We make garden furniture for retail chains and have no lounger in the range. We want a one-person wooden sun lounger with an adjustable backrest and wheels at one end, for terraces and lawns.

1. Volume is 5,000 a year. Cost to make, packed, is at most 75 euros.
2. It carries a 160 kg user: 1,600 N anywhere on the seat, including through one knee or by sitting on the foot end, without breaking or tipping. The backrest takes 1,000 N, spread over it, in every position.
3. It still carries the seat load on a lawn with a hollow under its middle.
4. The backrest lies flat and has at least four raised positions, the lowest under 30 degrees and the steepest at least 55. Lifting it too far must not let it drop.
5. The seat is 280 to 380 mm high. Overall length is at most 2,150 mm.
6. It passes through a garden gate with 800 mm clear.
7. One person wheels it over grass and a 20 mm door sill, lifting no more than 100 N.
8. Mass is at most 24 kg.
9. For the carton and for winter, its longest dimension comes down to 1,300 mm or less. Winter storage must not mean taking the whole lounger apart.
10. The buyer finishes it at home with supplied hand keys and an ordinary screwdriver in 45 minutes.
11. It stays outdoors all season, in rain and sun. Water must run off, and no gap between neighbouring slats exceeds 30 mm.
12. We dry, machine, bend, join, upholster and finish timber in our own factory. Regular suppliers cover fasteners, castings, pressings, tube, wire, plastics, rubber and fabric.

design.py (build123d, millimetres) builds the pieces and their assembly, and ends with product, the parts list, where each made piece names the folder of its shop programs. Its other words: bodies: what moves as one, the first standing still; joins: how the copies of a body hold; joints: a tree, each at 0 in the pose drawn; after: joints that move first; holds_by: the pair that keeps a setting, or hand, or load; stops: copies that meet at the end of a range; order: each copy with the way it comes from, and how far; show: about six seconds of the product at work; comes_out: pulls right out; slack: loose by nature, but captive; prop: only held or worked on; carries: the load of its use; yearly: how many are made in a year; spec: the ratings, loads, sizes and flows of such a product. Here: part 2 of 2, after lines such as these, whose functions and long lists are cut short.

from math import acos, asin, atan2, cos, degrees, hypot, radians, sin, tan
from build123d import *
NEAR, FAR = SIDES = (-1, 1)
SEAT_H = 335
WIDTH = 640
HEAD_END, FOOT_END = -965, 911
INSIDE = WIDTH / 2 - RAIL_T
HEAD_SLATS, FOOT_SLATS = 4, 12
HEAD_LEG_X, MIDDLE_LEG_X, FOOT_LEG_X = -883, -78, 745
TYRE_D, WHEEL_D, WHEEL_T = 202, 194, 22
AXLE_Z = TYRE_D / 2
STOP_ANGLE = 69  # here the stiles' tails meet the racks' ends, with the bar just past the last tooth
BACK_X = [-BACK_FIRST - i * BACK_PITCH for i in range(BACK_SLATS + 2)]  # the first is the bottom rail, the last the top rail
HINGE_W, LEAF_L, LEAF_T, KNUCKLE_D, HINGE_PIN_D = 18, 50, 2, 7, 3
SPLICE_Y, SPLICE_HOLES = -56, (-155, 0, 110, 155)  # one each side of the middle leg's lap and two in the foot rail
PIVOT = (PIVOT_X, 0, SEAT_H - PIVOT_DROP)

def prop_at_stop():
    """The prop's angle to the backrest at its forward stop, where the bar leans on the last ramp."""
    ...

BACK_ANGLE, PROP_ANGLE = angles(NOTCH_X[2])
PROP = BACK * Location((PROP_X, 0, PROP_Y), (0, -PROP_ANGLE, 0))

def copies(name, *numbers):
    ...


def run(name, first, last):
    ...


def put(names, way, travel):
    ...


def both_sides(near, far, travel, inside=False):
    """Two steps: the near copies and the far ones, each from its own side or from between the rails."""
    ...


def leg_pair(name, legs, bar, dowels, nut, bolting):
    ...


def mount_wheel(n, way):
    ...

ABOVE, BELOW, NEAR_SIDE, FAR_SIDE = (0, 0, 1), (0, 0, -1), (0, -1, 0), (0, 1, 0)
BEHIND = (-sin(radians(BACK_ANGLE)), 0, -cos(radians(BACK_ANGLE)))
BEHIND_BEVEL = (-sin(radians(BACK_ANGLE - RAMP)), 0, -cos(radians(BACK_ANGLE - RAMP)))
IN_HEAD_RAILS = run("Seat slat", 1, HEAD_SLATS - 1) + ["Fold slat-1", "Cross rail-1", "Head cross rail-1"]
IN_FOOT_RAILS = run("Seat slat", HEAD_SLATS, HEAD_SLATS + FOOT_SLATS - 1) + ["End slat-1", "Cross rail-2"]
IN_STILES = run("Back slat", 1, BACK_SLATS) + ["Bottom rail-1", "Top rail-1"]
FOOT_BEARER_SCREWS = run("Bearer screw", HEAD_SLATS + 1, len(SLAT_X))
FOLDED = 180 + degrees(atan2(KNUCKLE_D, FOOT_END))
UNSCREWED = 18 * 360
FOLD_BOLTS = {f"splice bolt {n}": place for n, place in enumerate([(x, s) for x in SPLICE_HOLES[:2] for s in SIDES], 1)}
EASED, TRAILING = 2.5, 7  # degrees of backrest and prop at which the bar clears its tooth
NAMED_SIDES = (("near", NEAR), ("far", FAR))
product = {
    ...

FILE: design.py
    "joins": [
        *[[piece, f"{side} {frame}-1", "glue"] for side in ("Near", "Far")
          for frame, pieces in (("head rail", IN_HEAD_RAILS), ("foot rail", IN_FOOT_RAILS), ("stile", IN_STILES)) for piece in pieces],
        *[join for n, side in ((1, "Near"), (2, "Far")) for join in (
            [f"{side} rack-1", f"{side} head rail-1", "glue"], [f"Cleat-{n}", f"{side} stile-1", "glue"],
            [f"Prop arm-{n}", "Prop bar-1", "glue"], [f"Tyre-{n}", f"Wheel-{n}", "snap"],
            [f"Wheel bush-{n}", f"Wheel-{n}", "press"], [f"Wheel bush-{n + 2}", f"Wheel-{n}", "press"])],
    ],

    "joints": [
        # the prop is folded by hand to lower the backrest; on the way up its bar trails over the teeth
        {"name": "back", "type": "hinge", "on": "head half", "moves": "backrest", "at": PIVOT, "axis": [0, 1, 0],
         "range": [-BACK_ANGLE, STOP_ANGLE - BACK_ANGLE], "after": {"prop": PROP_ANGLE}, "holds_by": ["Prop bar-1", "Near rack-1"]},
        # the prop hangs freely on its sleeve nuts, and its weight drops the bar into a notch
        {"name": "prop", "type": "hinge", "on": "backrest", "moves": "prop", "at": PROP.position, "axis": [0, 1, 0],
         "range": [PROP_ANGLE - prop_at_stop(), PROP_ANGLE], "after": {"back": STOP_ANGLE - BACK_ANGLE}, "slack": True},
        # it folds only for the carton and for winter, with four bolts taken out of the splice plates
        {"name": "fold", "type": "hinge", "on": "head half", "moves": "foot half", "at": [0, 0, SEAT_H + KNUCKLE_D / 2], "axis": [0, -1, 0],
         "range": [0, FOLDED], "after": {**dict.fromkeys(FOLD_BOLTS, UNSCREWED), "prop": PROP_ANGLE, "back": -BACK_ANGLE},
         "holds_by": ["Splice bolt-1", "Splice plate-1"]},
        *[{"name": name, "type": "screw", "on": "head half", "moves": name, "at": [x, side * INSIDE, SEAT_H + SPLICE_Y],
           "axis": [0, -side, 0], "pitch": 1.25, "range": [0, UNSCREWED], "comes_out": True} for name, (x, side) in FOLD_BOLTS.items()],
        *[{"name": f"{name} wheel", "type": "hinge", "on": "head half", "moves": f"{name} wheel",
           "at": [HEAD_LEG_X, side * WIDTH / 2, AXLE_Z], "axis": [0, 1, 0]} for name, side in NAMED_SIDES],
    ],
    "stops": [
        {"joint": "back", "at": -BACK_ANGLE, "between": ["Near stile-1", "Head cross rail-1"]},
        {"joint": "back", "at": STOP_ANGLE - BACK_ANGLE, "between": ["Near stile-1", "Near rack-1"]},
        {"joint": "prop", "at": PROP_ANGLE - prop_at_stop(), "between": ["Prop bar-1", "Near rack-1"]},
        {"joint": "prop", "at": PROP_ANGLE, "between": ["Prop bar-1", "Near stile-1"]},
        {"joint": "fold", "at": 0, "between": ["Near foot rail-1", "Near head rail-1"]},
        {"joint": "fold", "at": FOLDED, "between": ["Near foot rail-1", "Near head rail-1"]},
    ],
    "order": [
        # the head half, the foot half, the backrest and the prop are each glued bare, with waterproof glue, and then dipped in oil
        {"put": ["Near head rail-1"]}, put(IN_HEAD_RAILS, FAR_SIDE, 20), put("Far head rail-1", FAR_SIDE, 20),
        *both_sides("Near rack-1", "Far rack-1", 30, inside=True),
        *both_sides(run("Rack screw", 1, 5), run("Rack screw", 6, 10), 40, inside=True),
        put("Head bearer-1", (-1, 0, 0), 260), put(run("Bearer screw", 1, HEAD_SLATS), BELOW, 35),
        {"group": "foot half", "steps": [
            {"put": ["Near foot rail-1"]}, put(IN_FOOT_RAILS, FAR_SIDE, 20), put("Far foot rail-1", FAR_SIDE, 20),
            put("Foot bearer-1", (-1, 0, 0), 900), put(FOOT_BEARER_SCREWS, BELOW, 35)]},
        {"group": "backrest", "steps": [
            {"put": ["Near stile-1"]}, put(IN_STILES, FAR_SIDE, 20), put("Far stile-1", FAR_SIDE, 20),
            put(["Batten-1", "Cleat-1", "Cleat-2"], BEHIND, 30),
            put(run("Batten screw", 1, len(BACK_X)) + run("Cleat screw", 1, 2), BEHIND, 40), put(run("Cleat toe screw", 1, 2), BEHIND_BEVEL, 30),
            {"group": "prop", "steps": [{"put": ["Prop bar-1"]}, *both_sides("Prop arm-1", "Prop arm-2", 60)]},
            # the oiled frames are then bolted together
            put("@prop", BEHIND, 60), put(run("Prop washer", 1, 2), BEHIND, 40),
            *both_sides("Prop bolt-1", "Prop bolt-2", 45), *both_sides("Prop nut-1", "Prop nut-2", 30, inside=True)]},
        put("@foot half", (1, 0, 1), 120),
        *[put([f"Hinge head leaf-{n}", f"Hinge foot leaf-{n}"], ABOVE, 20) for n in (1, 2)],
        put(run("Hinge screw", 1, 8), ABOVE, 30),
        *both_sides(["Pivot insert-1", *copies("Splice insert", 1, 3, 5, 7)], ["Pivot insert-2", *copies("Splice insert", 2, 4, 6, 8)], 25, inside=True),
        {"put": ["@backrest"], "path": [[0, 0, 22], [-90, 0, 100]]},
        put(run("Pivot washer", 1, 2), ABOVE, 60),
        *both_sides("Pivot sleeve-1", "Pivot sleeve-2", 30, inside=True), *both_sides("Pivot bolt-1", "Pivot bolt-2", 45, inside=True),
        # the buyer unfolds it, and bolts on wheels, legs and plates
        leg_pair("head legs", run("Head leg", 1, 2), "Axle bar-1", run("Axle dowel", 1, 2), 1, mount_wheel(1, NEAR_SIDE) + mount_wheel(2, FAR_SIDE)),
        leg_pair("middle legs", run("Middle leg", 1, 2), "Stretcher-1", run("Stretcher dowel", 1, 2), 5, both_sides(*run("Stretcher bolt", 1, 2), 70)),
        leg_pair("foot legs", ["Near foot leg-1", "Far foot leg-1"], "Stretcher-2", run("Stretcher dowel", 3, 4), 9,
                 both_sides(*run("Stretcher bolt", 3, 4), 70)),
        put("@head legs", BELOW, 60), put("@middle legs", BELOW, 60), put("@foot legs", BELOW, 60),
        *both_sides(copies("Leg bolt", *range(1, 13, 2)), copies("Leg bolt", *range(2, 13, 2)), 30),
        *[{"put": [f"Splice plate-{n}"], "path": [[0, -s * 20, 0], [0, 0, -80], [300, 0, 0], [0, s * 100, 0]]} for n, s in enumerate(SIDES, 1)],
        *both_sides(copies("Splice bolt", 1, 3, 5, 7), copies("Splice bolt", 2, 4, 6, 8), 25, inside=True),
    ],
    "show": [
        {"move": {"back": EASED}, "seconds": 0.5},
        {"move": {"prop": PROP_ANGLE}, "seconds": 1},
        {"move": {"back": -BACK_ANGLE}, "seconds": 1.5},
        {"move": {"back": EASED, "prop": TRAILING}, "seconds": 2},
        {"move": {"prop": 0}, "seconds": 0.3},
        {"move": {"back": 0}, "seconds": 0.5},
    ],
    "carries": [{"on": run("Seat slat", 1, 7) + ["Fold slat-1"], "newtons": 1600},  # a user of 160 kg
                {"on": run("Back slat", 3, 8), "newtons": 1000}],  # that user's trunk and head
    "spec": {"size": [FOOT_END - HEAD_LEG_X + TYRE_D / 2, 705, 820], "grams": 21000,
             "loads": [{"on": "End slat-1", "newtons": 1600}]},  # the same user on the very end
}
